A hospital's heart and vessel room needs a ceiling-suspended C-arm X-ray system. It has a five-axis powered stand, a patient table and a hand-moved suspension for two 28.5 kg monitors. Doctors steer catheters by its live picture, so they change the view often while the point of interest stays in the picture. Staff must be able to clear the stand away quickly for resuscitation. Saline and contrast fluid get spilled, and everything is wiped down daily.

The imaging chain is supplied and weighs 83 kg. It comprises a 125 kV tube 170 mm across, a collimator, and an image intensifier with its camera, a 230 mm field and six M8 holes on a 124 mm circle. The ceiling offers M10 fixings in 41 mm strut channel, with its underside 2,490 mm above the floor. IEC 60601 applies.

The maker is a small machine builder. It cannot pay for hard moulding tools, and it sends two fitters with a 500 kg hoist to each site.

| Need | Target |
|---|---|
| Rooms a year | 60 |
| View round the patient's long axis | ±95° or more |
| View toward head and feet | 40° one way, 30° the other, or more |
| Speed of both views | 12°/s or more |
| Free depth from beam to C | 750 mm or more |
| Clearing the patient | 1,400 mm travel, ±80° swing, or more |
| Image unit's height adjustment | 200 mm or more |
| Image unit after loss of power, or if one holding device fails | stays up |
| Touch on the image face | stops motion at 40 N or less |
| Patient | 200 kg |
| Table movement | 1,000 mm along, 250 across, 250 up, or more |
| Pad height, lowest | 850 mm or less |
| Stand's drive supply | 48 V, 1,900 W |
| Installed mass | 1,400 kg or less |
| Build cost without imaging chain | about €70,000, with €40,000 of tooling in all |

# The design

**Four load cases**

Link masses are estimates until the first stand is weighed.

- The L-arm, sleeve and bare C (440 kg) hang out from the ceiling swivel; the imaging chain and its mounts (120 kg) hang almost under it. Taken at 1.2 m, they give 440 × 9.81 × 1.2 = 5.2 kN m.
- The C with its imaging chain (230 kg) lies on its side, up to 0.8 m out from its guide: 1.8 kN m.
- The image unit (60 kg) hangs over the patient when power fails.
- A 200 kg patient lies at the head end of the table and receives chest compressions.

**Keeping the picture on the vessel**

1. **All three rotation axes meet the beam in one point.** If the patient-axis pivot missed it by 100 mm, a 95° turn would shift the picture by 100 × (1 − cos 95°) = 109 mm. The field is at most 230 × 735/835 = 202 mm wide there, so a vessel in its middle would be lost. The point lies 1,050 mm above the floor. The C's back, at radius 957, then clears the floor by 93 mm upright and 88 when tilted, and its belt clamps by about 80.

2. **The C slides through a sleeve for head and foot views.** A hinge on that axis would need a bearing beside the patient, where the doctor stands. The C's inner radius of 872 mm gives the free depth.

3. **The C is a hollow 6061 extrusion, 85 × 200 mm, rolled to radius.** A casting would need a pattern and a core box for a piece 1.9 m long. Rolling stretches the outer skin by 42.5/914.5 = 4.6%, so the bar is rolled in the softer T4 temper, then aged to T6. The grooves are routed afterwards, because rolling won't hold a roller's fit.

4. **Steel strips line the grooves.** With the C on its side, the guide rollers take 1.8 kN m across 0.18 m, shared by two rollers a groove: 5 kN each. A 35 mm roller would press bare aluminium with about 560 MPa, and 6061 begins to yield near 490. Rolled spring-steel strip, 3 mm thick, takes the contact.

5. **Two toothed belts drive the C.** A curved rack for the 80° of travel would be 1.3 m of special cutting, while belt is bought by length. At the 1,500 N m peak both belts together pull 1,500/0.958 = 1,566 N. Either is meant to hold the C alone, 455/0.958 = 475 N; the ratings of belt and clamps must still confirm it.

**Hanging it from the ceiling**

6. **The L-arm is two hollow ductile-iron castings, joined 1,707 mm above the floor.** A curved weldment would take too many hours at 60 a year. One casting, 1.5 m wide and 1.3 m high, would be awkward to mould and to hoist. The lift housing's corner sweeps a radius of √(890² + 400² + 105²) = 981 mm. The cap under the arm's head is at 1,066.

7. **Crossed roller rings carry swivel and pivot.** At the swivel, 2 × 5.2/0.297 for tilting and 0.44 × 5.5 for the hanging weight make 37 kN, against 281 kN static. At the pivot, 310 kg taken at 1.25 m gives 2 × 3.8/0.178 + 3.0 = 46 kN against 135.

8. **The carriage has rollers above and below.** The overhang pulls one end up with 5.2/0.54 = 9.6 kN, while only 3.4 kN of weight rests there. Four load rollers run on hard steel tracks in the aluminium rails, and four more hold the carriage down.

**What each axis needs and gets**

Worm stages are taken at 60%, spur gears and belts at 95%, the ball screw at 90%.

| Axis | Needs | Motor and reduction | Can give | Limited to |
|---|---|---|---|---|
| Travel | about 430 N at 2% drag on all loaded rollers | 200 W, 60:1, rack | 810 N | 810 N |
| Swivel | friction and acceleration | 200 W, 2,067:1 | 750 N m | 300 N m |
| Patient-axis pivot | 430 N m (estimate) | 600 W, 1,080:1 | 1,170 N m | 700 N m |
| C slide | 455 N m (estimate) | 400 W, 1,218:1 | 900 N m | 700 N m |
| Image lift | 590 N | 100 W, 3:1, 5 mm screw | 1,030 N | 1,000 N |

The limits on swivel, pivot and C slide protect their gearboxes. Each of these motors has a brake that holds without power. Pivot and C slide have two: worm gears lock only below 50% efficiency and these are taken at 60%, so the failure of a single brake would let the C swing down. The pivot's two both sit on its motor. Behind the C slide's motor only about 11 mm are free, so its second brake sits on the worm's free end. Continuous currents add up to 38 A: 38 × 48 = 1,824 W.

**Over the patient**

9. **A ball screw raises the image unit, with a second brake on the screw itself.** A self-locking screw at 30% efficiency would need 270 W for 1,000 N at 80 mm/s. The ball screw runs back under load, with at most 590 × 0.005/2π = 0.47 N m before friction. The second brake holds 1 N m, even without motor or belt.

10. **The image face is a cap that rests only on a pressure-sensitive ring.** The ring trips at 30 N. The cap's rim has 11 mm to give. Stopping from 80 mm/s in 0.1 s takes 4 mm, and 0.05 s to react another 4; the ring's travel before it trips must fit into the 3 that are left.

11. **Most of the stand's covers are 3 mm vacuum-formed ABS.** The tooling limit settles this: injection moulds for covers of this size would use it up. Forming asks for draft and rounded edges.

**Table and monitors**

12. **A bought column lifts the table.** The patient gives 2,000 N × 1.6 m and compressions 500 N × 2.1 m: 4.3 kN m before the top's own weight. The column bears 12 kN m at rest. Each float's guides take up only 38 mm of height, which keeps the pad low. They sit in 1 mm milled seats: a shoulder aligns the first of each pair, and the second is set to it. The long guides are 1,720 mm for a 1,200 mm float. Three magnet brakes hold each float with 3 × 500 × 0.2 = 300 N.

13. **The monitors hang on a pinned collar over an acetal washer.** Its friction keeps them where they are turned, and sprung plungers hold the trolley. A cross bolt catches the column if the pin fails.

**Hoses past turning joints**

14. **Leads run outside the joints in 72 mm hoses.** Slip rings for 75 kV cables and coolant would cost far more. The pivot's hose leaves two 45° elbows at a bend radius of 225 mm, 3.1 times its diameter.

**How the pieces are made**

- Upper and lower arm: sand-cast iron, cored, with bearing and joint faces milled.
- Sleeve frame, lift frame, intensifier holder: sand-cast A356, milled.
- Sleeve cheeks, lift slide, tube saddles: aluminium, milled.
- Ceiling rails, monitor rails, table frame: 6063 extrusions, sawn and drilled; the frame's guide seats are milled.
- Hubs: C45, turned. Gears and pinions: alloy steel, hobbed.
- Brackets, lift and table covers, trolley, shelf: sheet or plate, cut and bent.
- Stops, blocks and holders: bar, sawn and drilled.
- Small caps: sintered PA12, which needs no tool.
- Bought: bearings, guides, gear motors, belts, column, tabletop, safety switches, hoses.

**Assembly and service**

1. Fix the rails. On the floor, bolt the upper arm to the carriage while its screws are open from above.
2. Hoist both and run them in from the rail's end. Fit buffers, energy chain and cover halves.
3. Raise the lower arm, then fit the pivot ring, sleeve frame and drive.
4. Bring in the C with its lift. Fit the far sleeve cheek with its drive, thread the belts, then close the near cheek.
5. Fit intensifier, tube, covers, table and monitors.

The carriage cover parts in two, so it comes off with the arm in place. The C's gear motor comes out through a window in the near cheek. With its second brake it is 339 mm long, so a notch makes the window 351 mm high there.

**Check against the brief**

| Target | Verdict |
|---|---|
| View round patient | met, ±110°, with the table centred and raised and the image unit up |
| Head and foot views | met, 45° and 35°, same condition |
| Speed | met by gearing, 15°/s; to be tested loaded |
| Free depth | met, 872 mm |
| Clearing | met, 1,590 mm and ±90°; one after the other they take 90/8 + 1,590/140 = 23 s, and the hospital must say if that is quick enough; full travel only with the stand swung aside, and all of it only under power, so a 48 V, 12 Ah battery in the system cabinet backs up drives and controls. An inverter on it feeds the table's control unit, which powers the console's joysticks: 230 V × 3 A = 690 W, at 90% 16 A from the battery. All five axes run through their whole ranges in turn take 57 s; with 38 A for the drives and 5 A for the stand's controls that is 59 × 57/3,600 = 0.9 Ah. The battery must also bear peaks of 116 A |
| Image height | met, 250 mm |
| Power or one holding device lost | met for the lift, by two brakes that each hold its 0.47 N m at the screw: 1 N m there, and 0.5 × 3 = 1.5 from the motor's; met at pivot and C slide if power or one brake is lost: 430/1,080 = 0.40 and 455/1,218 = 0.37 N m arrive at the motor's shaft, and the weaker brake alone holds 1.3 and 1 N m. Both brakes of an axis hold through the same gears, which must still be shown to bear the load with the safety factor IEC 60601 asks |
| Touch on face | trips at 30 N by the ring's rating; the force reached while stopping, and sideways knocks, to be tested |
| Patient | met by the ratings of column and tabletop, 200 kg; whether the tabletop bears the compressions as well is to be asked of its maker; frame and guides to be load-tested |
| Table movement | met, 1,200, 300 and 300 mm |
| Pad height | met, 763 mm |
| Supply | met, 1,824 W continuous; peaks of 0.2 s can reach 2.5 times that, 4,560 W, which the supply must bear, or the amplifiers' peak limits must come down |
| Mass | estimated 1,200 kg; to be weighed |
| Cost and tooling | not costed; formed covers, sand castings and the rolled C serve them, but parts, patterns, forming tools and extrusion dies must be quoted before release |
| 60 rooms a year | processes chosen for it; shop hours not costed |
| IEC 60601, spills and wiping | to be tested |
| Ceiling's M10 fixings | not shown; the pull on the worst one, with the rollers' load prying at the rail, must be worked out and set against the strut channel's rating |
| 500 kg hoist | met by the estimated masses: carriage and whole L-arm weigh 2 × 3,400/9.81 − 310 = 383 kg, and the lower arm goes up later |
| Two 28.5 kg monitors | not shown; pin, column and trolley must be calculated with IEC 60601's safety factor, then load-tested |

Weak spots, all still open:

- The tube cover passes under the sleeve cover with about 17 mm, which can crush a hand. A pressure-sensitive edge on the tube cover's leading end, 50 mm thick, runs ahead of the gap and is meant to stop the C before it is squeezed flat. At 15°/s that end moves at 228 mm/s and runs on 228 × 0.1/2 = 11.4 mm. With 5 mm to trip and 0.05 s to react, another 11.4 mm, that takes 28 of the 30 mm that the edge gives; reaction time and force are to be tested, and if they run over, the edge must be thicker or the C slower there. A hand put in behind the edge is guarded only by the held enable switch; the gap must be closed off, or the sleeve cover's rim get an edge too.
- The monitors have no position sensors; staff keep them clear. The stand could drive them into someone, so trolley and column need sensors that let the controller stop it short. This is missed: only 5 mm are free above the column, so the sensors' kind and place, and the way of their leads, have to be worked out.
- The pivot hose's bend depends on its filled stiffness, which the first article must confirm.
- The other three hoses bend much tighter, to a radius of about 70 mm, or one diameter. They must be rerouted in wider bends, unless the makers of hose and cables allow this one and it is proved with the cables in.

The model that follows doesn't have the monitors' sensors, the guard for the gap behind the edge or the wider hose bends yet; they must be in it before release, the bends unless the tight ones are allowed and proved.

design.py (build123d, millimetres) builds the pieces and their assembly, and ends with product, the parts list, where each made piece names the folder of its shop programs. Its other words: bodies: what moves as one, the first standing still; joins: how the copies of a body hold; joints: a tree, each at 0 in the pose drawn; stops: copies that meet at the end of a range; couples: gears, screws, belts and cables; cables: drawn only; order: each copy with the way it comes from, and how far; show: about six seconds of the product at work; stands: false if it is held, hung or bolted down; mounted: what a wall, door or bench holds; slings: cloth or cord fast to two bodies; carries: the load of its use; yearly: how many are made in a year; spec: the ratings, loads, sizes and flows of such a product; drives: what moves each axis; tools: tool points with their payload. Part 1 of 6:

FILE: design.py
"""Ceiling-suspended C-arm angiography system: five-axis stand, patient table and monitor suspension."""

import functools
import math
from collections import defaultdict, namedtuple

from build123d import *


# The stand's links are drawn in side view about the isocentre: x toward the table's foot, y up, z toward the operator.
ISO_Z = 1050
SWIVEL = -4  # the stand's turn against the rails
DRAFT, CAST_DRAFT = 3, 1.2
SKIN = 3
PLATE, THIN_PLATE, BRACKET, PANEL, SHEET = 19.05, 12.7, 4.76, 3.04, 1.52  # stock thicknesses
FIT, WIDE_FIT = 0.04, 0.14  # play of a pilot under and over 100 across
LEAD_IN = 0.8
RIM_GAP = 0.3  # a cover's rim stands this far off its seam

# Ceiling rails
RAIL_X0, RAIL_X1, RAIL_Y, RAIL_Z = -830, 1900, 310, 2350
RAIL_L, RAIL_X = RAIL_X1 - RAIL_X0, (RAIL_X0 + RAIL_X1) / 2
RAIL_H, RAIL_WEB, RAIL_FOOT, RAIL_HEAD = 140, 10, 16, 14
RAIL_SHELF, RAIL_LIP, LIP_T, RAIL_TOP = 55, 75, 6, 105
TRACK_W, TRACK_T, TRACK_Y, TRACK_PLAY = 34, 3, 281.5, 0.3
KEEPER_W, KEEPER_T, TRACK_PIN_D, TRACK_PIN_L, TRACK_PIN_X = 2, 1.5, 6, 16, 1880  # lips keep each strip in its slot and a pin keeps it from creeping
TRACK_SLOT = [(RAIL_Y - TRACK_Y + s * (TRACK_W / 2 + u), RAIL_FOOT + z) for s in (1, -1)
              for u, z in [(-KEEPER_W, TRACK_T + TRACK_PLAY + KEEPER_T), (-KEEPER_W, TRACK_T + TRACK_PLAY), (TRACK_PLAY, TRACK_T + TRACK_PLAY), (TRACK_PLAY, 0)][::s]]
TRACK_SEAT = [(RAIL_SHELF - 6, RAIL_FOOT), (RAIL_SHELF - 6, TRACK_SLOT[0][1]), *TRACK_SLOT, (RAIL_WEB, TRACK_SLOT[0][1])]
RAIL_SECTION = [(0, 0), (RAIL_LIP, 0), (RAIL_LIP, LIP_T), (RAIL_SHELF, LIP_T), (RAIL_SHELF, RAIL_FOOT), *TRACK_SEAT,
                *((y, RAIL_FOOT + RAIL_H - RAIL_HEAD - z) for y, z in TRACK_SEAT[::-1]), (RAIL_TOP, RAIL_H - RAIL_HEAD), (RAIL_TOP, RAIL_H), (0, RAIL_H)]
ANCHOR_PITCH, ANCHOR_ROWS = 325, (60, 92)  # pairs of M10 hexagon screws into 41 mm strut channel, along which the gauge is set
BUFFER_BLOCK, BUFFER_X, BUFFER_Y, BUFFER_Z, BUFFER_SCREWS, BUFFER_ROW_Z = (110, 82, 70), (-775, 1675), 246, 2408, (-36, 0, 36), 2428
BUFFER_D, BUFFER_L = 30, 20
BOW_T, BOW_H, BOW_REACH, BOW_R, BOW_Z = 8, 36, 275, 40, 2390
RACK_L, RACK_X, RACK_W, RACK_H = 1700, 535, 18, 14
TRAY_L, TRAY_W, TRAY_T, TRAY_X, TRAY_Z = 1800, 262, 2.28, 300, 2392  # carries the energy chain over the whole travel
CHAIN_R, CHAIN_LINK, CHAIN_ROOM, CHAIN_END_L, CHAIN_GAP = 100, (50, 93), (38, 75), 50, 20  # the chain lies on its side
CHAIN_FIXED, CHAIN_MOVING, CHAIN_BIGHT, CHAIN_Y = 340, -110, -305, 442

# Carriage
DECK_L, DECK_W, DECK_Z, DECK_BORE, DECK_SEAT = 710, 594, 2372, 316, 2  # a milled seat centres the swivel bearing
DECK_TOP = DECK_Z + PLATE
ROLLER_BLOCK = (205, 40, 60)
WHEEL_D, LOAD_X, TIP_X, GUIDE_X = 80, 270, 182, 336  # load, anti-tip and guide rollers
WHEEL_BORE, WHEEL_W, WHEEL_SHIM, WHEEL_FLANGE = 35, 27, (45, 35.1, 2), (42, 3.5)  # LR5207 and DIN 988
HOOD_Z, HOOD_H = 2345, 56
HOOD_SEAM = -30  # the cover parts here, so that it comes off with the arm in place
HOOD = [(365, -310, 20), (365, 310, 20), (-365, 310, 20), (-365, 165, 20), (-505, 165, 110), (-505, -165, 110), (-365, -165, 20), (-365, -310, 20)]
TRAVEL_PINION_D, TRAVEL_X = 54, 85  # module 2, 27 teeth
TRAVEL_Y = RAIL_Y - RAIL_SHELF - RACK_W - TRAVEL_PINION_D / 2
TRAVEL = [BUFFER_X[0] + BUFFER_BLOCK[0] / 2 + BUFFER_L + DECK_L / 2, BUFFER_X[1] - BUFFER_BLOCK[0] / 2 - BUFFER_L - DECK_L / 2]
SWITCH_X, SWITCH_Y, SWITCH_STUD, FLAG, FLAG_LEAD = 115, -245, 19, (40, 18, 14), 10  # a limit switch finds its flag 10 before the buffer
SUPPLY_CUFF, TUBE_CUFF, DECK_WAYS, DECK_WAY_D = (305, 70), (235, 356), [(305, 60), (175, 150)], 44  # cable ways
OUTRIGGER = [(125, 200, 8), (305, 200, 8), (305, 410, 30), (-50, 615, 8), (-120, 615, 8), (-120, 555, 20), (125, 335, 30)]
OUTRIGGER_BLOCK, OUTRIGGER_ROOT, TRUNK_X, TIES = (90, 25, 46), (260, 213), 150, (290, 380)
OUTRIGGER_TOP = DECK_Z - OUTRIGGER_BLOCK[2]
CHAIN_POST = (50, 20, 135)

# Bearings, gears and drives
Ring = namedtuple("Ring", "bore outer wide pitch roller holes inner_pcd outer_pcd thread")
SWIVEL_RING, SWIVEL_RING_SINK = Ring(210, 380, 40, 297, 16, 16, 240, 350, 12), 13
PROPELLER_RING = Ring(115, 240, 28, 178, 11, 12, 139, 217, 8)
MODULE, BACKLASH, PINION_W = 3, 0.15, 28
SWIVEL_PINION, PROPELLER_PINION, PINION_HUB_D = 18, 20, 50
Wheel = namedtuple("Wheel", "teeth face land land_d")
SWIVEL_WHEEL, PROPELLER_WHEEL = Wheel(124, 24, 3, 270), Wheel(72, 30, 26, 156)
Hub = namedtuple("Hub", "d long bore pilot spigot")
SWIVEL_HUB, PROPELLER_HUB = Hub(266, 50, 190, 37, 3), Hub(158, 50, 95, 38, 3)
Buffer = namedtuple("Buffer", "long d thread stud")
SWIVEL_BUFFER, FLOAT_BUFFER = Buffer(20, 40, 8, 14), Buffer(40, 25, 6, 12)
SWIVEL_LUG, SWIVEL_LUG_SINK, SWIVEL_LUG_GAP = (40, 80, 60), 23, 2.5  # the lug meets a buffer 1 degree past each end of the range
SWIVEL_STOP, SWIVEL_STOP_SCREWS, SWIVEL_STOP_SINK = (30, 396, 40), (160, 184), 10  # a bar across the carriage plate's bore carries both buffers
STOP_PIN, STOP_PIN_TIGHT, STOP_PIN_R, STOP_SLOT_W = (20, 55), 0.02, 89, 23  # the propeller's peak torque is 17 kN on this pin, and bends it with 400 MPa
PROPELLER_RUN, PROPELLER_TRIP, PROPELLER_STOP = 110, 111.5, 114  # the range, the limit switches, the middle of the slot's ends
VANE, VANE_SCREWS, VANE_SWITCH_R = (38, 102, 18), (84, 95), 50  # the switches' flag: from and to the propeller axis, width
KEY_W, KEY_H, KEY_SEAT, KEYWAY = 8, 7, 4, 3.3  # DIN 6885
ShaftEnd = namedtuple("ShaftEnd", "d long key keys")
LIGHT_END, PROPELLER_END, ORBIT_END = ShaftEnd(25, PINION_W, 25, 1), ShaftEnd(30, 40, 36, 2), ShaftEnd(25, 58, 36, 1)
Motor = namedtuple("Motor", "frame long")
Gearbox = namedtuple("Gearbox", "half thick offset beyond shoulder pilot motor end")
TRAVEL_BOX = Gearbox(50, 72, 40, 71, 5, 60, Motor(60, 80), LIGHT_END)
SWIVEL_BOX = Gearbox(50, 72, 40, 71, 59, 44, Motor(60, 80), LIGHT_END)
PROPELLER_BOX = Gearbox(72, 100, -63, -102, 13.7, 70, Motor(80, 100), PROPELLER_END)
ORBIT_BOX = Gearbox(60, 70, -50, -84, 4, 44, Motor(60, 110), ORBIT_END)
LIFT_MOTOR = Motor(40, 66)
BELL, BRAKE_L, ENCODER_L = 20, 36, 24  # motor adapter, brake, encoder
SWIVEL_BRAKE_D = 47  # its 0.25 N m hold the arm with 520 N m, and slip before the gears carry the 750 that they bear
Follower = namedtuple("Follower", "d wide collar thread pitch stud threaded kind")  # ring, needles, stud and spacer are drawn as one
GUIDE_ROLLER, JAM_NUT, TYRE_SQUEEZE = Follower(32, 14, 7, 12, 1.5, 22, 22, "eccentric"), 6, 0.3
ARC_ROLLER = Follower(35, 18, 4, 16, 1.5, 30, 17, "eccentric")
SIDE_ROLLER = Follower(22, 12, 1, 10, 1.25, 23, 12, "eccentric")
COVER_WASHER, TOP_WASHER, IDLER_WASHER = (18, 6.4, 1.6), (24, 8.4, 2), (37, 13, 3)  # ISO 7093
BRAKE_WASHER, PLATE_WASHER, END_WASHER, SLEEVE_WASHER = (7, 3.2, 0.5), (9, 4.3, 0.8), (40, 8.4, 3), (20, 5.3, 1.5)
Guide = namedtuple("Guide", "wide high waist screw sink top gap block_w block_l steel_l along across deep")
GUIDE_20 = Guide(20, 17.5, 14.6, 5, 8.5, 30, 4.6, 44, 77.5, 50.5, 36, 32, 6)
GUIDE_25 = Guide(23, 22, 16.6, 6, 9, 40, 5.5, 48, 84, 58, 35, 35, 8)
GUIDE_PITCH = 120  # the rails come with a hole every 60; each second one is used and drawn
AMPLIFIER, JUNCTION, CONTACTOR, TABLE_UNIT, BOARD = (110, 72, 28), (120, 70, 45), (84, 50, 36), (220, 90, 80), (110, 80, 1.6)
MAINS_BOX, PALM_T, BARREL_D, BARREL_END = (100, 50, 36), 1.7, 5.5, 18  # the last three: an earth lug
FUSE_BOX = (84, 36, 30)
TRUNK, BUNDLE, HIGH_VOLTAGE, COOLANT, STATOR_LEAD, MOTOR_LEAD, VIDEO, CONTROL, SIGNAL = 18, 44, 16.5, 15, 9, 8, 5, 5, 4  # cables' diameters
PAIR = {10: 14, 4: 11, 2.5: 9, 1.5: 8}  # a two-core power lead's diameter, by the mm2 of its cores
PROPELLER_LEAD, ORBIT_LEAD, MONITOR_LEAD, TABLE_LEAD = 12, 10, 14, 6
Clip = namedtuple("Clip", "d wide wall reach screw")  # band and rubber lining are drawn as one
LEAD_CLIP, FESTOON_CLIP, CLIP_LEGS = Clip(TABLE_LEAD, 12, 2.3, 11.5, 5), Clip(2 * MONITOR_LEAD, 15, 2.8, 23, 6), 2

# L-arm
ARM_R0, ARM_R1, ARM_HALF, ARM_EDGE = 1222, 1338, 150, 16
HEAD_LOW, HEAD_TOP, SEAM = 1080, 1205, 657
ARM_WALL, ARM_END_WALL, ARM_PAD, BOSS = 11, 28, 26, 2
CAP_D, CAP_H = 182, 12
CAP_HOLE, CAP_SCREW_R = 140, 77
ELBOW_X, ELBOW_ANGLE, HOSE_D = -235, 128.5, 72
HOSE_WAY, CUFF_PITCH, CUFF_PLATE, ELBOW_R, ELBOW_RISE, ELBOW_REACH = 62, 104, 7.94, 60, 74, 62
HALF_ELBOW, HOSE_BEND = 45, 225  # the propeller hose: the angle of its elbows and its bend radius
KINK_GUARD_D, KINK_GUARD_L = 78, 250  # EPDM cold-shrink tube that stiffens the propeller hose where it leaves the sleeve's elbow
BEAM_HALF, BEAM_WALL = 95, 12
JOINT_WAY, JOINT_LEAN, JOINT_PINS = (50, 120), 31, 84  # the cable way through the arm's joint takes the high-voltage plugs
BACK_WAY, BACK_WINDOW, BACK_LEAN = (64, 100), (-1192, 538), 74
FLANGE_X, FLANGE_L, FLANGE_HALF, FLANGE_T = -1106, 80, 134, 25
POT_FRONT, POT_BACK, POT_HALF, POT_TOP, POT_WALL, POT_BORE = -1267, -1338, 137, 215, 20, 192
RING_SEAT, RING_SEAT_D, EAR_ROOT, EAR_R = 3, PROPELLER_RING.outer - FIT + WIDE_FIT, 106, 19.05 / 2
HOUSING_R0, HOUSING_R1, HOUSING_EDGE, HOUSING_DRAFT = 1226, 1480, 20, 2.6
REAR_R, REAR_HALF, REAR_L, REAR_ANGLE, REAR_EDGE = 1546, 112, 716, 172.3, 24

# Sleeve
SLEEVE_R0, SLEEVE_R1, SLEEVE_A0, SLEEVE_A1, SLEEVE_HEEL, SLEEVE_TAIL = 880, 1200, 166, 216, 190.5, 990
SLEEVE_KNEE = (-1057, -246)
FRAME_HALF, FRAME_R0, FRAME_WALL, SLEEVE_FACE = 103, 965, 26, -1192
CHEEK_T, CHEEK_INSET, NUT_WELL, ROLLER_PLAY, SIDE_BLOCK, SIDE_BLOCK_R = 31.75, 10, (34, 11), 0.03, (18, 48, 23), 909
SERVICE_WINDOW = [(-1150, -166, 20), (-965, -166, 20), (-965, 154, 20), (-1070, 154, 10), (-1070, 185, 10), (-1150, 185, 20)]  # the orbit's gear motor passes through it, its second brake through the notch
IDLER_BORE, IDLER_POST_D, IDLER_THROW = 20, 30, 2  # turning the two posts takes up 11 of belt
PULLEY_D, PULLEY_W, PULLEY_R, PULLEY_ANGLE, IDLER_D = 76, ORBIT_END.long, 1064, 176, 60  # AT5, 50 teeth; 60 is the least idler on its back
BELT_W, BELT_T, BELT_PITCH, BELT_Z = 25, 2.7, 5, 14  # two belts side by side, of which either holds the arc

# C-arc
ARC_R0, ARC_R1, ARC_HALF, ARC_A0, ARC_A1, NOSE_ANGLE = 872, 957, 100, 114.7, 276.7, 285.3
GROOVE_R0, GROOVE_R1, GROOVE_FLOOR = 891, 938, 78
ARC_ROOM = (886, 945, 68)
ARC_SECTION = [(ARC_R0, -ARC_HALF), (GROOVE_R0, -ARC_HALF), (GROOVE_R0, -GROOVE_FLOOR), (GROOVE_R1, -GROOVE_FLOOR), (GROOVE_R1, -ARC_HALF), (ARC_R1, -ARC_HALF),
               (ARC_R1, ARC_HALF), (GROOVE_R1, ARC_HALF), (GROOVE_R1, GROOVE_FLOOR), (GROOVE_R0, GROOVE_FLOOR), (GROOVE_R0, ARC_HALF), (ARC_R0, ARC_HALF)]
ARC_HOLLOW = [(ARC_ROOM[0], -ARC_ROOM[2]), (ARC_ROOM[1], -ARC_ROOM[2]), (ARC_ROOM[1], ARC_ROOM[2]), (ARC_ROOM[0], ARC_ROOM[2])]
RACE_T, RACE_W, FLOOR_RACE = 3, 20, (919, 934, 136, 256)
STOP_ANGLES, BELT_ENDS, CLAMP_PITCH = (116.2, 264.7), (117.2, 269.5), 40
CLAMP_ANGLES = [end + s * math.degrees(CLAMP_PITCH / 2 / (ARC_R1 + BELT_T / 2)) for end in BELT_ENDS for s in (-1, 1)]
ORBIT, ORBIT_STOP = [-45, 35], (40, 30, 19)
UPPER_STOP = 127.3
SHIELD, SHIELD_ANGLES, WIPER = (38, 20, 22), (167.3, 214.7), (40, 23, 10)
SWITCH_BLOCK, SWITCH_BLOCK_R, ORBIT_SWITCHES = (14, 40, 40), 974.5, (169.9, 193)
ORBIT_FLAG, ORBIT_FLAG_Z, ORBIT_TRIP = (50, 40, PANEL), 75, 1  # a limit switch finds its flag 1 degree past the range

# Intensifier lift
LIFT_FRONT, LIFT_BACK, LIFT_LOW, LIFT_TOP, LIFT_HEEL, GUSSET_ANGLE = -187, -400, 337, 890, -293, 128
LIFT_SHEET, LIFT_BEND = 2.28, 6
LIFT_SEAT, LIFT_WALL, LIFT_LIP, STOCK = -262, 18, 14, 3
LIFT_GUIDE_L, LIFT_GUIDE_Y, LIFT_GAUGE, LIFT_BLOCKS = 500, 608, 62, (405, 558)
SLIDE_LOW, SLIDE_TOP, SLIDE_HALF, SLIDE_FACE, SLIDE_FLOOR, CHANNEL_HALF = 377, 600, 87, -192, -207, 34  # the slide stays 26 short of both ends of its slot
LIFT_SLOT = (LIFT_LOW + LIFT_LIP, LIFT_TOP - LIFT_LIP)
NECK_HALF, NECK_FACE, LUG_FACE, LUG_T, LUG_TOP = 40, -166, -150, 22, 540
SCREW_X, SCREW_D, NUT_Y, NUT_L, STOP_RING, LIFT = -237, 16, 430, 50, 6, 250
SUPPORT_Y = NUT_Y + NUT_L + LIFT + STOP_RING
SUPPORT_L, LIFT_CENTRES, LIFT_PULLEYS = 25, 76.5, (45, 14.5)  # HTD 3M, 48 and 16 teeth
BRAKE_PLATE, BELT_TAKE_UP = 6.35, 3  # the motor's plate slides this far each way, to fit and tension the belt
Brake = namedtuple("Brake", "d long pcd sleeve disc armature gap bore key hub_d hub_l")
SCREW_BRAKE, BRAKE_Y = Brake(56, 29, 48, 5.5, 5, 3, 0.15, 8, 2, 14, 10), NUT_Y - STOP_RING - SUPPORT_L - BRAKE_PLATE

# Intensifier, by height above the isocentre
GUARD_R, GUARD_LOW, GUARD_TOP = 181, 70, 113
BELL_LOW, BELL_STEP, BELL_R, BELL_SHOULDER, BELL_TOP, BELL_NECK = 124, (165, 189), 162, 296, 344, 88
CAN_R, CAN_FACE, CAN_FLANGE, CAN_NECK, GUARD_RING_R = 151, 100, (128, 160), 76, 156
HOLDER_LOW, HOLDER_TOP, HOLDER_WALL, HOLDER_PLATE = 300, 478, 7, 16
HOLDER = [(-163, -96, 20), (98, -96, 94), (98, 96, 94), (-163, 96, 20)]
OPTICS_D, OPTICS_TOP = 84, 562

# X-ray tube and collimator
TUBE_HALF, TUBE_TOP, TUBE_END, TUBE_TIP, TUBE_EDGE = 115, -620, 234, 231, 24
FOCUS, TUBE_D, TUBE_X, SADDLE_X, SADDLE_FOOT, STRAP_R = -735, 170, (-250, 200), 75, 66, 100
COLLIMATOR_LOW, COLLIMATOR_HALF, TUBE_WINDOW, TUBE_PORTS = -630, 62, (-340, -715), (-15, 35)
SNOUT, SNOUT_H, SNOUT_DRAFT = [(-174, -92, 32), (152, -92, 32), (152, 92, 32), (-174, 92, 32)], 90, 9
BAIL_D, BAIL_Y, BAIL_HALF, BAIL_X, BAIL_FOOT, BAIL_R = 8, -560, 101, (-174, 96), (118, -604), 24
BAIL_WALL = 1
BAIL_SWITCH, BAIL_SWITCH_X, BAIL_SWITCH_SCREWS = (60, 30, 16), 20, [(40, 10), (40, -10)]
BAIL_SHAFT_D, BAIL_HUB_D, BAIL_HUB, BAIL_NOTCH = 6, 20, (32, 50), (10, 21)
CROWN_EDGE, CROWN_EDGE_X, CROWN_EDGE_W, CROWN_EDGE_H = (274, 132, 20), -11, 10, 8
TUBE_GUARD, TUBE_GUARD_HALF = (810, 858, 228.7, 233.6), 110  # stands 50 ahead of the tube cover's leading end

# Table
TABLE_X, TABLE_TURN, CROSS_AT = 2240, 4, -40
TABLE_LIFT, CROSS_FLOAT, LONG_FLOAT = 300, 300, 1200
PLINTH, PEDESTAL, SKIRT = (600, 370, 2, 400), (640, 410, 75, 528), (690, 510, 534, 598)  # length, width, bottom, top
CORNER_R = 32
LIFT_COLUMN, LIFT_COLUMN_FOOT = (320, 250), (400, 290)
HEAD_PLATE_Z, GUIDE_SEAT = 530, 1  # every guide lies in a milled seat
FLOAT_GAP = GUIDE_25.top - 2 * GUIDE_SEAT
SADDLE_Z = HEAD_PLATE_Z + FLOAT_GAP
BED_Z = SADDLE_Z + PLATE + FLOAT_GAP
BED_X, BED_HALF, BED_H = (-1425, 755), 200, 70
BED_FLOOR, BED_RIDGE_HALF = 11, 34
CROSS_X, CROSS_BLOCKS, CROSS_L, LONG_BLOCKS, LONG_Y, LONG_L = 272, 45, 500, (-165, 235), 150, 1720  # at the stops each rail still runs 13 or more past its blocks
READ_HEAD, SCALE_W, SCALE_T, CROSS_READER, LONG_READER = (64, 20, 36), 10, 1.5, (235, 0), (60, 70)
STRIP_W, STRIP_T, MAGNET_D, CROSS_BRAKES, LONG_BRAKES = 50, 5, 50, (45, 105, 165), (-120, -60, 0)
FLOAT_STOP, FLOAT_STOP_SCREW, FLOAT_STOP_SINK = (30, 50, 28), 14, 9  # each carries the buffer that a brake meets at the end of a float
TROUGH_X, TROUGH_Y, TROUGH_H, TROUGH_FLANGE, TROUGH_LIP = (-1370, 330), (-110, -31), 24.5, 14.5, 10  # carries the long float's energy chain
FLOAT_CHAIN_END, FLOAT_CHAIN_R, FLOAT_CHAIN_Y = (30, 17, 16.5), 28, -72  # the chain lies on its side
FLOAT_FIXED, FLOAT_MOVING, FLOAT_BIGHT = -700, -105, -715
TOW_Y = (-72, -27.5, -52)  # the tow bracket's foot, web and arm
BED_SECTION = [(-BED_HALF, 0), (-26, 0), (-26, STRIP_T), (26, STRIP_T), (26, 0), (BED_HALF, 0), (BED_HALF, BED_H), (-BED_HALF, BED_H)]
BED_RIDGE = [(-s * BED_RIDGE_HALF, BED_FLOOR + z) for s in (1, -1) for z in (0, STRIP_T)[::s]]
BED_CELLS = [[(a, BED_FLOOR), *ridge, (b, BED_FLOOR), (b, BED_H - 10), (a, BED_H - 10)] for a, b, ridge in ((-188, -70, []), (-62, 62, BED_RIDGE), (70, 188, []))]
TOP_X, TOP_HALF, TOP_T, PAD_T = (-2550, 850), 238, 28, 40
SHOULDER_X, HEAD_HALF = -1900, 160
SIDE_RAIL, SIDE_RAIL_X, SIDE_RAIL_Z, SIDE_RAIL_GAP = (1200, 10, 25), 120, 664, 20  # 25 x 10 accessory rail
CONSOLE_L, CONSOLE_W, CONSOLE_H, CONSOLE_X, CONSOLE_TILT, CONSOLE_Z = 720, 140, 43, 0, 12, 638
HANDLE, LOOM_Z = (-175, 25), 20
HANDLE_BRIDGE, HANDLE_FOOT, HANDLE_SCREWS = (56, 44, CONSOLE_H - SKIN), 24, (42, 13)  # takes the float handle's load past the cover to the bracket
CONSOLE_RIM_GAP = 1.2  # the cover seats on its posts and the bridge, never on its rim
GROMMET = (20, 15, 25)  # hole, bore and flange
GLAND_D, GLAND_STUD, GLAND_FLATS, GLAND_H, GLAND_BORE = 12, 10, 15, 20, 6.2

# Monitor suspension
BRIDGE_X, BRIDGE_Y, BRIDGE_HALF, BRIDGE_Z = (1250, 3370), 950, 250, 2430
BRIDGE_SECTION = [(0, 0), (26, 0), (26, 8), (8, 8), (8, 44), (50, 44), (50, 60), (0, 60)]
TROLLEY_X, TROLLEY_L, TROLLEY_HALF, TROLLEY_Z, TROLLEY_TOP = 1510, 440, 219.5, 2412, 2472
TROLLEY_T, TROLLEY_BUFFER_L = 9.53, 40  # run into its buffers at 0.5 m/s, the plate carries 140 MPa
C_TRACK, C_TRACK_WALL, C_TRACK_SLOT, C_TRACK_PITCH, TRACK_STOP = (20, 16), 1.5, 8.6, 418, (8, 4.3, 10)
C_TRACK_SCREWS, C_TRACK_HOLE_L = 6, 12  # the track's back is slotted
FESTOON_Y, FESTOON_Z, FESTOON_R, LOOP_Z = BRIDGE_Y + BRIDGE_HALF - 4, 2235, 50, (1910, 1700)
GLIDERS = [(1435, 0.35), (1650, 0.85)]  # where each hangs, and its share of the trolley's travel
MAINS_X, RAIL_CLIP_X, COLUMN_CLIPS, COLUMN_CLIP_ANGLE = 1470, 1345, (1975, 1420), 116
COLUMN_D, COLUMN_WALL, MONITOR_TURN = 60, 4, -12
SHELF_L, SHELF_W, SHELF_Z, SHELF_LIP = 950, 400, 1212, 34
MONITOR_W, MONITOR_H, MONITOR_DEEP, MONITOR_X, MONITOR_FOOT = 480, 360, 410, (-242, 242), 78
DISPLAY_W, DISPLAY_H, DISPLAY_DEEP, DISPLAY_Z = 410, 235, 90, 1800
DISPLAY_GRIP = 3  # its screws pass through the column's back and clamp the spot-faced front wall

# Metric screws: pitch, clearance hole, counterbore, cap head and its key, button head and its key
Metric = namedtuple("Metric", "pitch clear sink cap key button button_key")
M = {3: Metric(0.5, 3.4, 6.5, 5.5, 2.5, 5.7, 2), 4: Metric(0.7, 4.5, 8, 7, 3, 7.6, 2.5), 5: Metric(0.8, 5.5, 9.5, 8.5, 4, 9.5, 3),
     6: Metric(1, 6.6, 11, 10, 5, 10.5, 4), 8: Metric(1.25, 9, 14, 13, 6, 14, 5), 10: Metric(1.5, 11, 17.5, 16, 8, 17.5, 6), 12: Metric(1.75, 13.5, 20, 18, 10, 21, 8)}


# ---------------------------------------------------------------- drawing aids

X, Y, Z = Vector(1, 0, 0), Vector(0, 1, 0), Vector(0, 0, 1)
BOTH = (1, -1)
ON, UNDER = (Align.CENTER, Align.CENTER, Align.MIN), (Align.CENTER, Align.CENTER, Align.MAX)


def polar(radius, angle, z=None):
    flat = (radius * math.cos(math.radians(angle)), radius * math.sin(math.radians(angle)))
    return flat if z is None else Vector(*flat, z)


def at_height(radius, y):
    """The point of a circle about the isocentre at that height, on the arm's side."""
    return (-math.sqrt(radius**2 - y**2), y)


def at(frame, origin, up=Z, along=None):
    """A place in a frame: its z points up, its x along."""
    up = Vector(up).normalized()
    along = Vector(along) if along is not None else X if abs(up.X) < 0.9 else Y
    return frame * Location(Plane(origin, along - up * along.dot(up), up))


def point(frame, *p):
    return (frame * Pos(*p)).position


def way(frame, direction=Z):
    return point(frame, Vector(direction).normalized()) - frame.position


def grid(x, y):
    return [(i * x, j * y) for i in BOTH for j in BOTH]


def oblong(length, width, radius):
    return [(i * length / 2, j * width / 2, radius) for i, j in ((-1, -1), (1, -1), (1, 1), (-1, 1))]


def contour(corners, inset=0.0):
    """Edges round corners (x, y, corner radius, radius of the side that follows) taken anticlockwise; a side's radius is 0 if straight, negative if hollow. inset shrinks it all round."""
    rows = [(Vector(c[0], c[1]), *(tuple(c[2:]) + (0, 0))[:2]) for c in corners]
    sides = []
    for (a, _, bow), (b, _, _) in zip(rows, rows[1:] + rows[:1]):
        left = Vector(a.Y - b.Y, b.X - a.X).normalized()
        sides.append((a, left, bow, (a + b) / 2 + left * math.copysign(math.sqrt(max(bow**2 - (b - a).length ** 2 / 4, 0)), bow)))

    def inward(side, p):
        a, left, bow, centre = side
        return ((centre - p).normalized() * math.copysign(1, bow), bow - math.copysign((centre - p).length, bow)) if bow else (left, (p - a).dot(left))

    turns = []
    for k, (p, radius, _) in enumerate(rows):
        convex = math.copysign(1, inward(sides[k - 1], p)[0].cross(inward(sides[k], p)[0]).Z)
        radius = max(radius - convex * inset, 0) if radius else 0
        for _ in range(8):
            (n, d), (m, e) = inward(sides[k - 1], p), inward(sides[k], p)
            d, e = inset + convex * radius - d, inset + convex * radius - e
            p = p + Vector(d * m.Y - e * n.Y, e * n.X - d * m.X) / n.cross(m).Z
        turns.append([p - way * convex * radius for way in (n, (n + m).normalized(), m)])
    edges = []
    for (a, middle, b), (c, _, _), (_, left, bow, centre) in zip(turns, turns[1:] + turns[:1], sides):
        if (a - b).length > 1e-6:
            edges.append(Edge.make_three_point_arc(a, middle, b))
        edges.append(Edge.make_three_point_arc(b, centre + Vector(c.Y - b.Y, b.X - c.X).normalized() * (bow - inset), c) if bow else Edge.make_line(b, c))
    return edges


def outline(corners, inset=0.0):
    return Face(Wire(contour(corners, inset)))


def half_section(corners, inset=0.0):
    """A face of (radius, height) corners, to revolve about z."""
    return Plane.XZ * outline(corners, inset)


def sector(r0, r1, a0, a1):
    return outline([(*polar(r1, a0), 0, r1), polar(r1, a1), (*polar(r0, a1), 0, -r0), polar(r0, a0)])


def strip(path, thick, radius):
    """The section of a bent sheet that lies to the left of the path; radius is the inner one."""
    points = [Vector(*p) for p in path]
    lefts = [Z.cross(b - a).normalized() for a, b in zip(points, points[1:])]
    other = [p + (a + b) * thick / (1 + a.dot(b)) for p, a, b in zip(points, lefts[:1] + lefts, lefts + lefts[-1:])]
    radii = [(0, 0), *((radius + thick, radius) if a.cross(b).Z > 0 else (radius, radius + thick) for a, b in zip(lefts, lefts[1:])), (0, 0)]
    return outline([(p.X, p.Y, r[0]) for p, r in zip(points, radii)] + [(p.X, p.Y, r[1]) for p, r in zip(other, radii)][::-1])


def rod(d, start, end):
    start, end = Vector(start), Vector(end)
    return Solid.make_cylinder(d / 2, (end - start).length, Plane(start, z_dir=end - start))


def block(xs, ys, zs):
    return Solid.make_box(*(abs(b - a) for a, b in (xs, ys, zs)), Plane((min(xs), min(ys), min(zs))))


def pan(corners, height, edge, draft=DRAFT, wall=0.0, foot=0.0, both=False):
    """The outline raised to height with draft and a rounded top edge; with wall, the room inside it. foot carries the sides on below z = 0; both mirrors it about that plane."""
    lean = math.radians(draft)
    hub = (edge / math.cos(lean) + (height - edge) * math.tan(lean), height - edge)
    crown = [(hub[0] - (edge - wall) * math.cos(a), hub[1] + (edge - wall) * math.sin(a)) for a in (lean, math.pi / 4 + lean / 2, math.pi / 2)]
    rim = (wall / math.cos(lean) - foot * math.tan(lean), -foot)
    faces = [] if both else [Face(Wire(contour(corners, rim[0]))).moved(Pos(0, 0, -foot))]
    for up in (1, -1)[: 1 + both]:
        faces.append(Face(Wire(contour(corners, hub[0]))).moved(Pos(0, 0, up * (height - wall))))
        for side in contour(corners):
            start, way = side @ 0, side % 0
            a, b, c, d = (start + Vector(-way.Y * u, way.X * u, up * z) for u, z in (rim, *crown))
            for line in Edge.make_line(a, b), Edge.make_three_point_arc(b, c, d):
                if side.geom_type == GeomType.LINE:
                    faces.append(Face.extrude(line, side @ 1 - start))
                else:
                    faces.append(Face.revolve(line, math.degrees(side.length / side.radius), Axis(side.arc_center, (start - side.arc_center).cross(way))))
    return Solid(Shell(faces))


def roofed(shape, origin, normal):
    """Ends a shape in two faces that lean back from the parting, so that it draws from the sand."""
    for s in BOTH:
        shape = shape.split(Plane(origin, z_dir=normal + Z * s * math.tan(math.radians(CAST_DRAFT))), Keep.BOTTOM)
    return shape


def gear_face(teeth):
    """An involute spur gear of 20 degrees, a tooth on +x."""
    pitch, pressure = MODULE * teeth / 2, math.radians(20)
    base, root, tip = pitch * math.cos(pressure), pitch - 1.25 * MODULE, pitch + MODULE

    def half_tooth(r):
        roll = math.acos(min(base / r, 1))
        return math.degrees((math.pi * MODULE / 2 - BACKLASH) / (2 * pitch) + math.tan(pressure) - pressure - math.tan(roll) + roll)

    low, edges = max(base, root), []
    for k in range(teeth):
        middle = 360 * k / teeth
        for side in BOTH:
            edges.append(Edge.make_three_point_arc(*(polar(r, middle + side * half_tooth(r)) for r in (low, (low + tip) / 2 - 0.4, tip))))
            if low > root:
                edges.append(Edge.make_line(*(polar(r, middle + side * half_tooth(r)) for r in (root, low))))
        edges.append(Edge.make_three_point_arc(*(polar(tip, middle + s * half_tooth(tip)) for s in (-1, 0, 1))))
        edges.append(Edge.make_line(polar(root, middle + half_tooth(root)), polar(root, middle + 360 / teeth - half_tooth(root))))
    return Face(Wire(edges))


# ---------------------------------------------------------------- parts list and hole table

Bore = namedtuple("Bore", "at way d depth kind thread pitch")  # kind: through, blind, flat (a counterbore), reamed or blind reamed
PIECES, PLACES, BODIES, HOLES, SCREWS, WHERE, BODY_OF = {}, defaultdict(list), defaultdict(list), defaultdict(list), defaultdict(list), {}, {}
LOCK = ", thread lock"


def made(material, finish, **more):
    return {"material": material, "finish": finish, **more}


def bought(what, material, finish, grams, **more):
    return {"bought": what, "material": material, "finish": finish, "grams": grams, **more}


def thread(male, d, pitch, start, end):
    return {"male": male, "d": d, "pitch": pitch, "from": [0, 0, start], "to": [0, 0, end]}


def part(name, entry, body, *places):
    """Lists copies of a piece on a body, and gives their names."""
    PIECES.setdefault(name, dict(entry) if "bought" in entry else {"folder": name.lower().replace(" ", "_").replace("-", "_"), **entry})
    copies = [f"{name}-{len(PLACES[name]) + k + 1}" for k in range(len(places))]
    PLACES[name] += places
    BODIES[body] += copies
    WHERE.update(zip(copies, places))
    BODY_OF.update(dict.fromkeys(copies, body))
    return copies if len(copies) > 1 else copies[0]


def hole(copy, mouth, d, depth, kind="through", tapped=0, pitch=0):
    """Enters a hole in its piece's table. It starts at the place mouth and runs down its z."""
    name, own = copy.rpartition("-")[0], WHERE[copy].inverse() * mouth
    start, down = own.position, way(own, -Z)
    if any((end - h.at).length < 0.01 and h.d == d for h in HOLES[name] for end in (start, start + down * depth)):
        return
    pitch = pitch or (M[d].pitch if tapped else 0)
    HOLES[name].append(Bore(start, down, d, depth, kind, tapped, pitch))
    if tapped:
        ends = {"from": [round(v, 4) for v in start], "to": [round(v, 4) for v in start + down * tapped]}
        PIECES[name]["threads"] = PIECES[name].get("threads", []) + [{"male": False, "d": d, "pitch": pitch, **ends}]


def tap(copy, mouth, d, engaged, wall=0, pitch=0):
    """A thread right through a wall, or a blind one with room under the screw's tip."""
    pitch = pitch or M[d].pitch
    if wall:
        hole(copy, mouth, d, wall, "through", wall, pitch)
    else:
        hole(copy, mouth, d, math.ceil(engaged + 2 * pitch) + math.ceil(2 * pitch), "blind", math.ceil(engaged + 2 * pitch), pitch)


def fix(label, screw, heads, layers, into, wall=0, ready=False):
    """Screws (kind, d, length) with their heads at the places heads, through layers (copy, thickness, counterbore's depth) and into a copy.
    A layer without a copy has its hole already; so has into, if it is ready. LOCK after the length sets them in thread locker."""
    kind, d, length, *lock = screw
    for head in heads:
        name, entry = {"cap": (f"Cap screw M{d}x{length}", {"bought": f"ISO4762 M{d}x{length}"}),
                       "button": (f"Button screw M{d}x{length}", {"bought": f"ISO7380 M{d}x{length}", "finish": WHITE if length <= 12 else "stainless steel"})}[kind]
        SCREWS[label].append(part(name + "".join(lock), entry, BODY_OF[into], head))
        run = 0
        for copy, thick, *sink in layers:
            if copy and sink:
                hole(copy, head * Pos(0, 0, sink[0]), M[d].sink, sink[0], "flat")
            if copy:
                hole(copy, head * Pos(0, 0, sum(sink) - run), M[d].clear, thick + sum(sink))
            run += thick
        if not ready:
            tap(into, head * Pos(0, 0, -run), d, length - run, wall)


def drilled(name):
    """Cuts all the holes of that piece's table from the part being built."""
    cuts, sinks = [], []
    for h in HOLES[name]:
        r, core, over = h.d / 2, round(h.d - h.pitch + 0.01, 1) / 2, 1
        if "blind" in h.kind:
            core, full = (core - 0.1, h.depth - 1) if "reamed" in h.kind else (core, h.thread)
            steps = [(r, -full), (core, -full)] if full else []
            side = [(r, over), *steps, (core, -h.depth), (0, -h.depth - core / math.tan(math.radians(59)))]
            cuts.append(Plane(h.at, z_dir=-h.way) * Solid.revolve(half_section([(0, over), *side]), 360, Axis.Z))
        else:
            (sinks if h.kind == "flat" else cuts).append(rod(h.d, h.at - h.way * over, h.at + h.way * (h.depth + over * (h.kind != "flat"))))
    for tools in cuts, sinks:
        if tools:
            add(tools, mode=Mode.SUBTRACT)


# ---------------------------------------------------------------- layout: where each piece sits, and what fastens it

WHITE, GREY, PINK, PLUM, DARK = "#dde3dc paint", "#b9c0b8 paint", "#b48fa3 paint", "#7a4f58 paint", "#2a2d2e paint"
ALLOY, EXTRUDED, CAST_ALLOY, SHEET_ALLOY = "aluminium 6061-T6", "aluminium 6063-T6", "aluminium A356", "aluminium 5052-H32"
STEEL, SHEET_STEEL, GEAR_STEEL, IRON, ABS = "mild steel S235", "steel DC01", "alloy steel 42CrMo4", "ductile iron", "ABS V0"

ROOM = Location()
STAND = Pos(0, 0, ISO_Z) * Rot(0, 0, SWIVEL)
SIDE = STAND * Rot(90, 0, 0)
DECK = Pos(0, 0, DECK_TOP)
TABLE = Rot(0, 0, TABLE_TURN) * Pos(TABLE_X, 0, 0)
FLOAT = TABLE * Pos(0, CROSS_AT, 0)
TROLLEY = Pos(TROLLEY_X, BRIDGE_Y, 0)
CRADLE = TROLLEY * Rot(0, 0, MONITOR_TURN)


def plastic(copy):
    return PIECES[copy.rpartition("-")[0]]["material"] == ABS


def follower(label, name, size, grams, place, body, grip=0, tyre=False):
    """A cam follower on its stud; with grip, the nut that lies so far behind its seat."""
    what = f"cam follower, needle track roller {size.d} x {size.wide} on {size.kind} stud M{size.thread}x{size.pitch}"
    look = (what + ", with polyurethane tyre", "polyurethane rubber", "#b08a3c rubber") if tyre else (what, "bearing steel", "ground steel")
    entry = bought(*look, grams, threads=[thread(True, size.thread, size.pitch, size.threaded - size.stud, -size.stud)])
    SCREWS[label].append(part(name, entry, body, place))
    if grip:
        SCREWS[label + " nuts"].append(part(f"Roller nut M{size.thread}", {"bought": f"ISO4035 M{size.thread}x{size.pitch}"}, body, at(place, (0, 0, -grip), -Z)))


def pin_joint(fast, loose, spots, up, wall=0):
    """A dowel and a diamond pin, which stand in one piece and locate another on it."""
    pins = ("Dowel", {"bought": "ISO2338 8x30"}), ("Diamond pin", bought("diamond locating pin 8 g6 x 30, hardened", "steel", "ground steel", 10))
    for spot, pin in zip(spots, pins):
        seat = at(SIDE, spot, up, Vector(spots[0]) - Vector(spots[1]))
        PINS[fast].append(part(*pin, BODY_OF[fast], seat * Pos(0, 0, -12)))
        hole(fast, seat, 8, 16, "blind reamed")
        if wall:
            hole(loose, seat * Pos(0, 0, wall), 8, wall, "reamed")
        else:
            hole(loose, seat * Rot(180, 0, 0), 8, 21, "blind reamed")


def standoff(label, d, length, foot, into, cover, thick, wall=0):
    """A hexagon standoff on its stud, ordered to length, and the screw that holds a cover or board on it; plastic gets a washer."""
    entry = bought(f"hexagon standoff M{d} x {length}, male-female", "steel", "zinc steel", round(length * d * d * 0.018),
                   threads=[thread(True, d, M[d].pitch, 0, -1.5 * d), thread(False, d, M[d].pitch, length, length - min(2 * d, length - 1))])
    post = part(f"Standoff M{d}x{length}", entry, BODY_OF[into], foot)
    SCREWS[label + " posts"].append(post)
    tap(into, foot, d, 1.5 * d, wall)
    seat = foot * Pos(0, 0, length + thick)
    if plastic(cover):
        SCREWS[label + " washers"].append(part("Cover washer", bought("large or penny washer ISO7093 M6, 18 x 1.6, zinc steel", "mild steel", WHITE, 2.8), BODY_OF[into], seat))
        fix(label, ("button", d, 12), [seat * Pos(0, 0, COVER_WASHER[2])], [(None, COVER_WASHER[2]), (cover, thick)], post, ready=True)
    else:
        fix(label, ("button", d, {3: 6, 6: 10}[d]), [seat], [(cover, thick)], post, ready=True)


def motor(axis, what, body, place, grams, brakes=1):
    """The servo motor of a drive: stator, rotor, brake and encoder."""
    part(f"{axis} motor stator", bought(what, "steel", "black paint", round(grams * 0.5)), body, place)
    part(f"{axis} motor rotor", bought(what, "steel", "bright steel", round(grams * 0.25)), f"{axis.lower()} rotor", place)
    for k, name in enumerate(("brake", "second brake")[:brakes]):
        part(f"{axis} {name}", bought(what, "steel", "grey steel", round(grams * 0.2)), body, place * Pos(0, 0, -k * BRAKE_L))
    part(f"{axis} encoder", bought(what, "plastic", "#a02820 plastic", round(grams * 0.05)), body, place * Pos(0, 0, (1 - brakes) * BRAKE_L))


def gearbox_holes(box):
    return [(s * (box.half - 12), y) for s in BOTH for y in (math.copysign(box.half - 12, -box.offset), box.beyond - math.copysign(11, box.offset))]


def gear_motor(axis, what, box, body, place, grams, wheel):
    """A worm gear motor, with the wheel that is keyed on its shaft."""
    shaft, end = f"{axis.lower()} shaft", box.end
    case = part(f"{axis} gearbox", bought(what, "aluminium", "#3d5f8a paint", grams[0]), body, place)
    output = part(f"{axis} gearbox output", bought(what, "steel", "bright steel", grams[1]), shaft, place * Rot(0, 0, wheel[2]))
    motor(axis, what, body, at(place, (box.half + BELL, box.offset, -box.thick / 2), -X, Y * -box.offset), grams[2], 1 + (box is PROPELLER_BOX))
    part(f"{axis} potentiometer", bought(what, "plastic", "blue plastic", 40), body, at(place, (0, math.copysign(box.half, -box.offset), -box.thick / 2), Y * -box.offset))
    seat = WHERE[output] * Pos(0, 0, box.shoulder)
    key = bought(f"square-ended parallel key DIN6885 B 8 x 7 x {end.key}, steel C45", "steel C45", "bright steel", round(0.44 * end.key))
    keys = [part("Shaft key" if end is LIGHT_END else "Long shaft key", key, shaft, at(seat, (s * (end.d / 2 - KEY_SEAT), 0, end.long / 2), X * s, Z)) for s in BOTH[: end.keys]]
    hub = part(wheel[0], wheel[1], shaft, seat)
    washer = part("Shaft end washer", bought("large washer 8.4 x 40 x 3", "steel", "zinc steel", 28), shaft, seat * Pos(0, 0, end.long))
    fix(f"{axis} shaft end", ("button", 8, 20, LOCK), [seat * Pos(0, 0, end.long + END_WASHER[2])], [(None, END_WASHER[2] + 0.5)], output)
    DRIVES[axis] = (place, keys, hub, washer)
    return case


def bolt_gearbox(axis, box, case, into, wall, length=75, sink=9):
    """Four screws from the back of a gearbox into the plate that its face sits on."""
    heads = [at(WHERE[case], (x, y, sink - box.thick), -Z) for x, y in gearbox_holes(box)]
    fix(f"{axis} gearbox", ("cap", 8, length), heads, [(case, box.thick - sink, sink)], into, wall)


def module(name, entry, size, place, into, wall):
    """A boxed electrical unit, held by a screw in each of its two ears."""
    unit = part(name, entry, BODY_OF[into], place)
    fix(unit, ("cap", 4, 8 if wall else 12), [place * Pos(s * (size[0] / 2 - 5), 0, 4) for s in BOTH], [(unit, 4)], into, wall)
    return unit


def limit_switch(place, into, wall):
    """A barrel limit switch in a tapped hole; it senses along -z."""
    entry = bought("inductive limit switch M12x1, senses to 4 mm, 24 V, normally closed", "brass", "nickel", 25, threads=[thread(True, 12, 1, 0, -SWITCH_STUD)])
    tap(into, place, 12, SWITCH_STUD, wall, 1)
    return part("Limit switch", entry, BODY_OF[into], place)


def stop_buffer(name, size, grams, place, into):
    """A hard buffer whose stud is screwed into a tapped hole."""
    entry = bought(f"polyurethane buffer {size.d} x {size.long}, 80 Shore A, stud M{size.thread}", "polyurethane rubber", "#b08a3c rubber", grams,
                   threads=[thread(True, size.thread, M[size.thread].pitch, 0, -size.stud)])
    tap(into, place, size.thread, size.stud)
    part(name, entry, BODY_OF[into], place)


def elbow_mouth(bend):
    return Pos(0, 0, ELBOW_RISE) * Rot(0, bend, 0) * Pos(0, 0, ELBOW_REACH)

def cuff(label, place, on, into=None, wall=0, outlet=None, bend=90):
    """A hose cuff, straight or with a swivel elbow that bends toward outlet. On a cover it is screwed through to a backing plate or to into."""
    body = BODY_OF[on]
    if outlet is None:
        flange = part("Hose cuff", bought("conduit cuff NW70, straight, oval flange", "PA6", "black plastic", 120), body, place)
        CUFFS[label] = ([flange], place * Pos(0, 0, 14))
    else:
        kind, fixed, turning, grams = {90: ("swivel elbow", "Elbow flange", "Hose elbow", 190), HALF_ELBOW: (f"{bend} degree swivel elbow", "Half elbow flange", "Hose half elbow", 230)}[bend]
        what = f"conduit cuff NW70, {kind}, oval flange"
        flange = part(fixed, bought(what, "PA6", "black plastic", 70), body, place)
        swung = at(ROOM, place.position, way(place), outlet)
        CUFFS[label] = ([flange, part(turning, bought(what, "PA6", "black plastic", grams), body, swung)], swung * elbow_mouth(bend))
    layers = [(flange, 8)]
    if plastic(on):
        layers.append((on, SKIN))
        hole(on, place, HOSE_WAY, SKIN)
        if not into:
            into, wall = part("Cuff plate", made(STEEL, "zinc steel"), body, place * Pos(0, 0, -SKIN - CUFF_PLATE)), CUFF_PLATE
            BACKING[label] = (into, on)
    fix(f"{label} cuff", ("cap", 6, 20), [place * Pos(s * CUFF_PITCH / 2, 0, 8) for s in BOTH], layers, into or on, wall)


def earth(label, place, on, wall=0):
    """A ring terminal under a screw of its own, on a bare spot; its wire leaves along x."""
    LUGS[label] = part("Earth lug", bought("bare ring terminal 6 mm2, M6", "copper, tinned", "tin", 2.1), BODY_OF[on], place)
    SCREWS[f"{label} earth washers"].append(LUGS[label])
    fix(f"{label} earth", ("cap", 6, 10), [place * Pos(0, 0, PALM_T)], [(None, PALM_T)], on, wall)


def clip(name, size, seat, on, wall=0):
    """A cable clip under one screw at the seat; gives the place of the cable in it, which runs along y."""
    entry = bought(f"rubber-lined cable clip {size.d}, band {size.wide}, M{size.screw}", "steel", "zinc steel", round(0.7 * size.d))
    band = part(name, entry, BODY_OF[on], seat)
    fix(band, ("button", size.screw, 8 if wall and wall < 6 else 12), [seat * Pos(0, 0, CLIP_LEGS)], [(band, CLIP_LEGS)], on, wall)
    return seat * Pos(-size.reach, 0, size.d / 2 + size.wall)


def ring_places(frame, ring, pcd, z, up=Z):
    return [at(frame, polar(pcd / 2, 360 * k / ring.holes, z), up) for k in range(ring.holes)]


def guide(name, size, length, rail_place, rail_on, wall, blocks, block_on, grams):
    """A profile rail on one piece and its carriages, at distances along it, on another (copy, thickness, counterbore, screw length)."""
    what = f"profile rail and carriage {20 if size is GUIDE_20 else 25}, standard, {length} long"
    rail = part(f"{name} profile rail", bought(what, "bearing steel", "ground steel", round(length * grams[0])), BODY_OF[rail_on], rail_place)
    count = (length - 16) // GUIDE_PITCH + 1
    heads = [rail_place * Pos((k - (count - 1) / 2) * GUIDE_PITCH, 0, size.high - size.sink) for k in range(count)]
    fix(f"{name} rails", ("cap", size.screw, 20 if size is GUIDE_20 else 25), heads, [(rail, size.high - size.sink, size.sink)], rail_on, wall)
    for along in blocks:
        place = rail_place * Pos(along, 0, 0)
        carriage = part(f"{name} guide block", bought(what, "bearing steel", "ground steel", grams[1]), BODY_OF[block_on[0]], place)
        for x, y in grid(size.along / 2, size.across / 2):
            hole(carriage, place * Pos(x, y, size.top), size.screw, size.deep + 1, "flat", size.deep + 1)
            fix(f"{name} blocks", ("cap", size.screw, block_on[3]), [place * Pos(x, y, size.top + block_on[1])], [block_on[:3]], carriage, ready=True)


DRIVES, CUFFS, BACKING, LUGS, PINS = {}, {}, {}, {}, defaultdict(list)
SERVO_AMPLIFIER = bought("servo amplifier 48 V, 15 A, 40 A peak, CAN, safe torque off", "aluminium", "#44484c paint", 380)
PINION = made("case-hardening steel 16MnCr5", "blackened steel")

# Ceiling rails, buffers and rack
rails = {s: part(name, made(EXTRUDED, WHITE), "room", at(ROOM, (RAIL_X, s * RAIL_Y, RAIL_Z), Z, X * -s)) for name, s in (("Near ceiling rail", -1), ("Far ceiling rail", 1))}
for s, rail in rails.items():
    for k in range(-4, 5):
        for row in ANCHOR_ROWS:
            hole(rail, WHERE[rail] * Pos(k * ANCHOR_PITCH, row, RAIL_H), M[10].clear, RAIL_HEAD)
    for z, up in (RAIL_FOOT, 1), (RAIL_H - RAIL_HEAD, -1):
        track = part("Track strip", made("wear steel 450 HB", "bright steel"), "room", Pos(RAIL_X, s * TRACK_Y, RAIL_Z + z + up * TRACK_T / 2))
        tip, flange = at(ROOM, (TRACK_PIN_X, s * TRACK_Y, RAIL_Z + z + up * TRACK_T), Z * -up), RAIL_FOOT if up > 0 else RAIL_HEAD
        PINS[rail].append(part("Track pin", bought("spring pin ISO 8752 6 x 16", "spring steel", "blackened steel", 2), "room", tip))
        hole(track, tip * Pos(0, 0, TRACK_T), M[TRACK_PIN_D].clear, TRACK_T)
        hole(rail, tip * Pos(0, 0, TRACK_T + flange), TRACK_PIN_D, flange)
BOW_Y = RAIL_Y - RAIL_WEB - BUFFER_BLOCK[1]
BUFFER = bought("rubber buffer 30 x 20, stud M8", "rubber", "black rubber", 35, threads=[thread(True, 8, 1.25, 0, -14)])
for x, inward in zip(BUFFER_X, BOTH):
    bow = part("End bow", made(STEEL, GREY), "room", at(ROOM, (x, 0, BOW_Z), Z, X * -inward))
    for s, rail in rails.items():
        holder = part("Buffer block", made(ALLOY, "grey anodised aluminium"), "room", at(ROOM, (x, s * (BOW_Y + BUFFER_BLOCK[1] / 2), DECK_Z), Z, X * s))
        fix("bows", ("cap", 8, 100), [at(ROOM, (x + dx, s * (BOW_Y - BOW_T), BOW_Z), Y * -s) for dx in BUFFER_SCREWS], [(bow, BOW_T), (holder, BUFFER_BLOCK[1])], rail, RAIL_WEB)
        fix("buffer blocks", ("cap", 8, 90), [at(ROOM, (x + dx, s * BOW_Y, BUFFER_ROW_Z), Y * -s) for dx in BUFFER_SCREWS], [(holder, BUFFER_BLOCK[1])], rail, RAIL_WEB)
        seat = at(ROOM, (x + inward * BUFFER_BLOCK[0] / 2, s * BUFFER_Y, BUFFER_Z), X * inward)
        SCREWS["buffers"].append(part("Rail buffer", BUFFER, "room", seat))
        tap(holder, seat, 8, 14)
RACK_SET = "rack and pinion set, module 2, rack 1700 long, pinion 27 teeth"
rack = part("Travel rack", bought(RACK_SET, "steel", "blackened steel", 3300), "room", Pos(RACK_X, RAIL_Y - RAIL_SHELF - RACK_W / 2, RAIL_Z + LIP_T))
fix("rack", ("button", 6, 16, LOCK), [at(WHERE[rack], (k * 270, 1, -LIP_T), -Z) for k in range(-3, 4)], [(rails[1], LIP_T)], rack, RACK_H)
tray = part("Cable tray", made(SHEET_STEEL, WHITE), "room", at(ROOM, (TRAY_X - TRAY_L / 2, RAIL_Y, TRAY_Z), X, Y))
fix("tray", ("button", 6, 12), [at(ROOM, (TRAY_X + k * 420, RAIL_Y + TRAY_T, TRAY_Z + 48), Y) for k in range(-2, 3)], [(tray, TRAY_T)], rails[1], RAIL_WEB)
CHAIN_Z = TRAY_Z + TRAY_T + CHAIN_LINK[1] / 2
CHAIN_END = bought("end bracket with strain relief and threaded inserts, of an energy chain 38 x 75 inside, radius 100, 1155 long", "PA6", "black plastic", 110)
anchor = part("Chain end", CHAIN_END, "room", Pos(CHAIN_FIXED + CHAIN_END_L / 2, CHAIN_Y - CHAIN_R, CHAIN_Z))
fix("chain anchor", ("button", 6, 10), [at(WHERE[anchor], (s * 14, 0, -CHAIN_LINK[1] / 2 - TRAY_T), -Z) for s in BOTH], [(tray, TRAY_T)], anchor, (CHAIN_LINK[1] - CHAIN_ROOM[1]) / 2)
TERMINAL_BOX = bought("junction box with terminals and keyed plugs, 48 V 40 A", "aluminium", "grey paint", 450)
RAIL_UNITS = [("Junction box", TERMINAL_BOX, JUNCTION, 1290),
              ("Drive contactor", bought("enclosed DC contactor 48 V 60 A, coil 24 V, mirror contact", "plastic", "grey plastic", 320), CONTACTOR, 1430),
              ("Safety controller", bought("enclosed safety controller 24 V, PL e, six two-channel inputs with test pulses, four safe outputs with off-delay, feedback and reset inputs", "plastic", "#d8b820 plastic", 400), JUNCTION, 1550)]
rail_units = [module(name, entry, size, at(ROOM, (x, RAIL_Y, 2445), Y), rails[1], RAIL_WEB) for name, entry, size, x in RAIL_UNITS]
earth("rail", at(ROOM, (1390, RAIL_Y, 2395), Y, -X), rails[1], RAIL_WEB)

# Carriage
TRACK_ROLLER = bought("double-row track roller LR5207, 35 x 80 x 27, sealed", "bearing steel", "ground steel", 650)  # its rings are drawn as one
WHEEL_BUSH_L = WHEEL_FLANGE[1] + WHEEL_W + WHEEL_SHIM[2] / 2
deck = part("Carriage plate", made(STEEL, DARK), "carriage", Pos(0, 0, DECK_Z))
for i, j in grid(1, 1):
    middle = i * (DECK_L - ROLLER_BLOCK[0]) / 2
    beam = part("Roller block" if i == j else "Roller block left", made(STEEL, "zinc steel"), "carriage", at(DECK, (middle, j * BUFFER_Y, 0), Z, X * j))
    fix("roller blocks", ("cap", 12, 65, LOCK), [DECK * Pos(i * x, j * BUFFER_Y, ROLLER_BLOCK[2] - 13) for x in (226, 305, 335)], [(beam, ROLLER_BLOCK[2] - 13, 13)], deck, PLATE)
    for x, z in (LOAD_X, RAIL_FOOT + TRACK_T + WHEEL_D / 2), (TIP_X, RAIL_H - RAIL_HEAD - TRACK_T - WHEEL_D / 2 - 0.05):
        seat = at(ROOM, (i * x, j * (BUFFER_Y + ROLLER_BLOCK[1] / 2), RAIL_Z + z), Y * j)  # each wheel is set to its track within the play of its screw; the M12s are of grade 10.9
        part("Wheel shim", bought("shim ring DIN 988 35 x 45 x 2", "steel", "bright steel", 10), "carriage", seat)
        part("Carriage wheel", TRACK_ROLLER, "carriage", seat * Pos(0, 0, WHEEL_SHIM[2]))
        bush = part("Wheel bush", made(GEAR_STEEL, "blackened steel"), "carriage", at(seat, (0, 0, WHEEL_SHIM[2] + WHEEL_W + WHEEL_FLANGE[1]), -Z))
        fix("wheels", ("cap", 12, 65, LOCK), [at(seat, (0, 0, -ROLLER_BLOCK[1]), -Z)], [(beam, ROLLER_BLOCK[1]), (None, WHEEL_SHIM[2] / 2)], bush, WHEEL_BUSH_L)
    # The far rail guides: its rollers are set by their eccentrics to the rack's mesh, and tyred rollers on the near rail press them home.
    seat = DECK * Pos(i * GUIDE_X, j * (RAIL_Y - RAIL_WEB - GUIDE_ROLLER.d / 2 + TYRE_SQUEEZE * (j < 0)), 0)
    part("Jam nut", {"bought": "ISO4035 M12x1.5"}, "carriage", seat)
    follower("guide rollers", "Carriage guide roller" if j > 0 else "Carriage pressure roller", GUIDE_ROLLER, 120 if j > 0 else 80, seat * Pos(0, 0, JAM_NUT), "carriage", tyre=j < 0)
    tap(deck, seat, GUIDE_ROLLER.thread, GUIDE_ROLLER.stud - JAM_NUT, PLATE, GUIDE_ROLLER.pitch)
case = gear_motor("Travel", "servo worm gear motor 48 V 200 W 0.64 N m, gearbox 60:1, brake 1.3 N m, encoder, multi-turn potentiometer (10 turns)", TRAVEL_BOX, "carriage",
                  at(DECK, (TRAVEL_X, TRAVEL_Y, 0), -Z, -X), (1500, 800, 1500), ("Travel pinion", bought(RACK_SET, "steel", "blackened steel", 390), 0))
bolt_gearbox("Travel", TRAVEL_BOX, case, deck, PLATE)
SWIVEL_CENTRES, SWIVEL_RATIO = MODULE * (SWIVEL_WHEEL.teeth + SWIVEL_PINION) / 2, SWIVEL_WHEEL.teeth / SWIVEL_PINION
case = gear_motor("Swivel", "servo helical worm gear motor 48 V 200 W 0.64 N m, gearbox 300:1, brake 0.25 N m, encoder, multi-turn potentiometer (10 turns)", SWIVEL_BOX, "carriage",
                  at(DECK, (-SWIVEL_CENTRES, 0, 0), -Z, -Y), (1900, 1100, 1500), ("Pinion", PINION, SWIVEL * SWIVEL_RATIO))
bolt_gearbox("Swivel", SWIVEL_BOX, case, deck, PLATE)
carriage_units = [module("Servo amplifier", SERVO_AMPLIFIER, AMPLIFIER, at(DECK, (x, y, 0), Z, along), deck, 0) for x, y, along in ((305, 150, Y), (30, -245, X))]
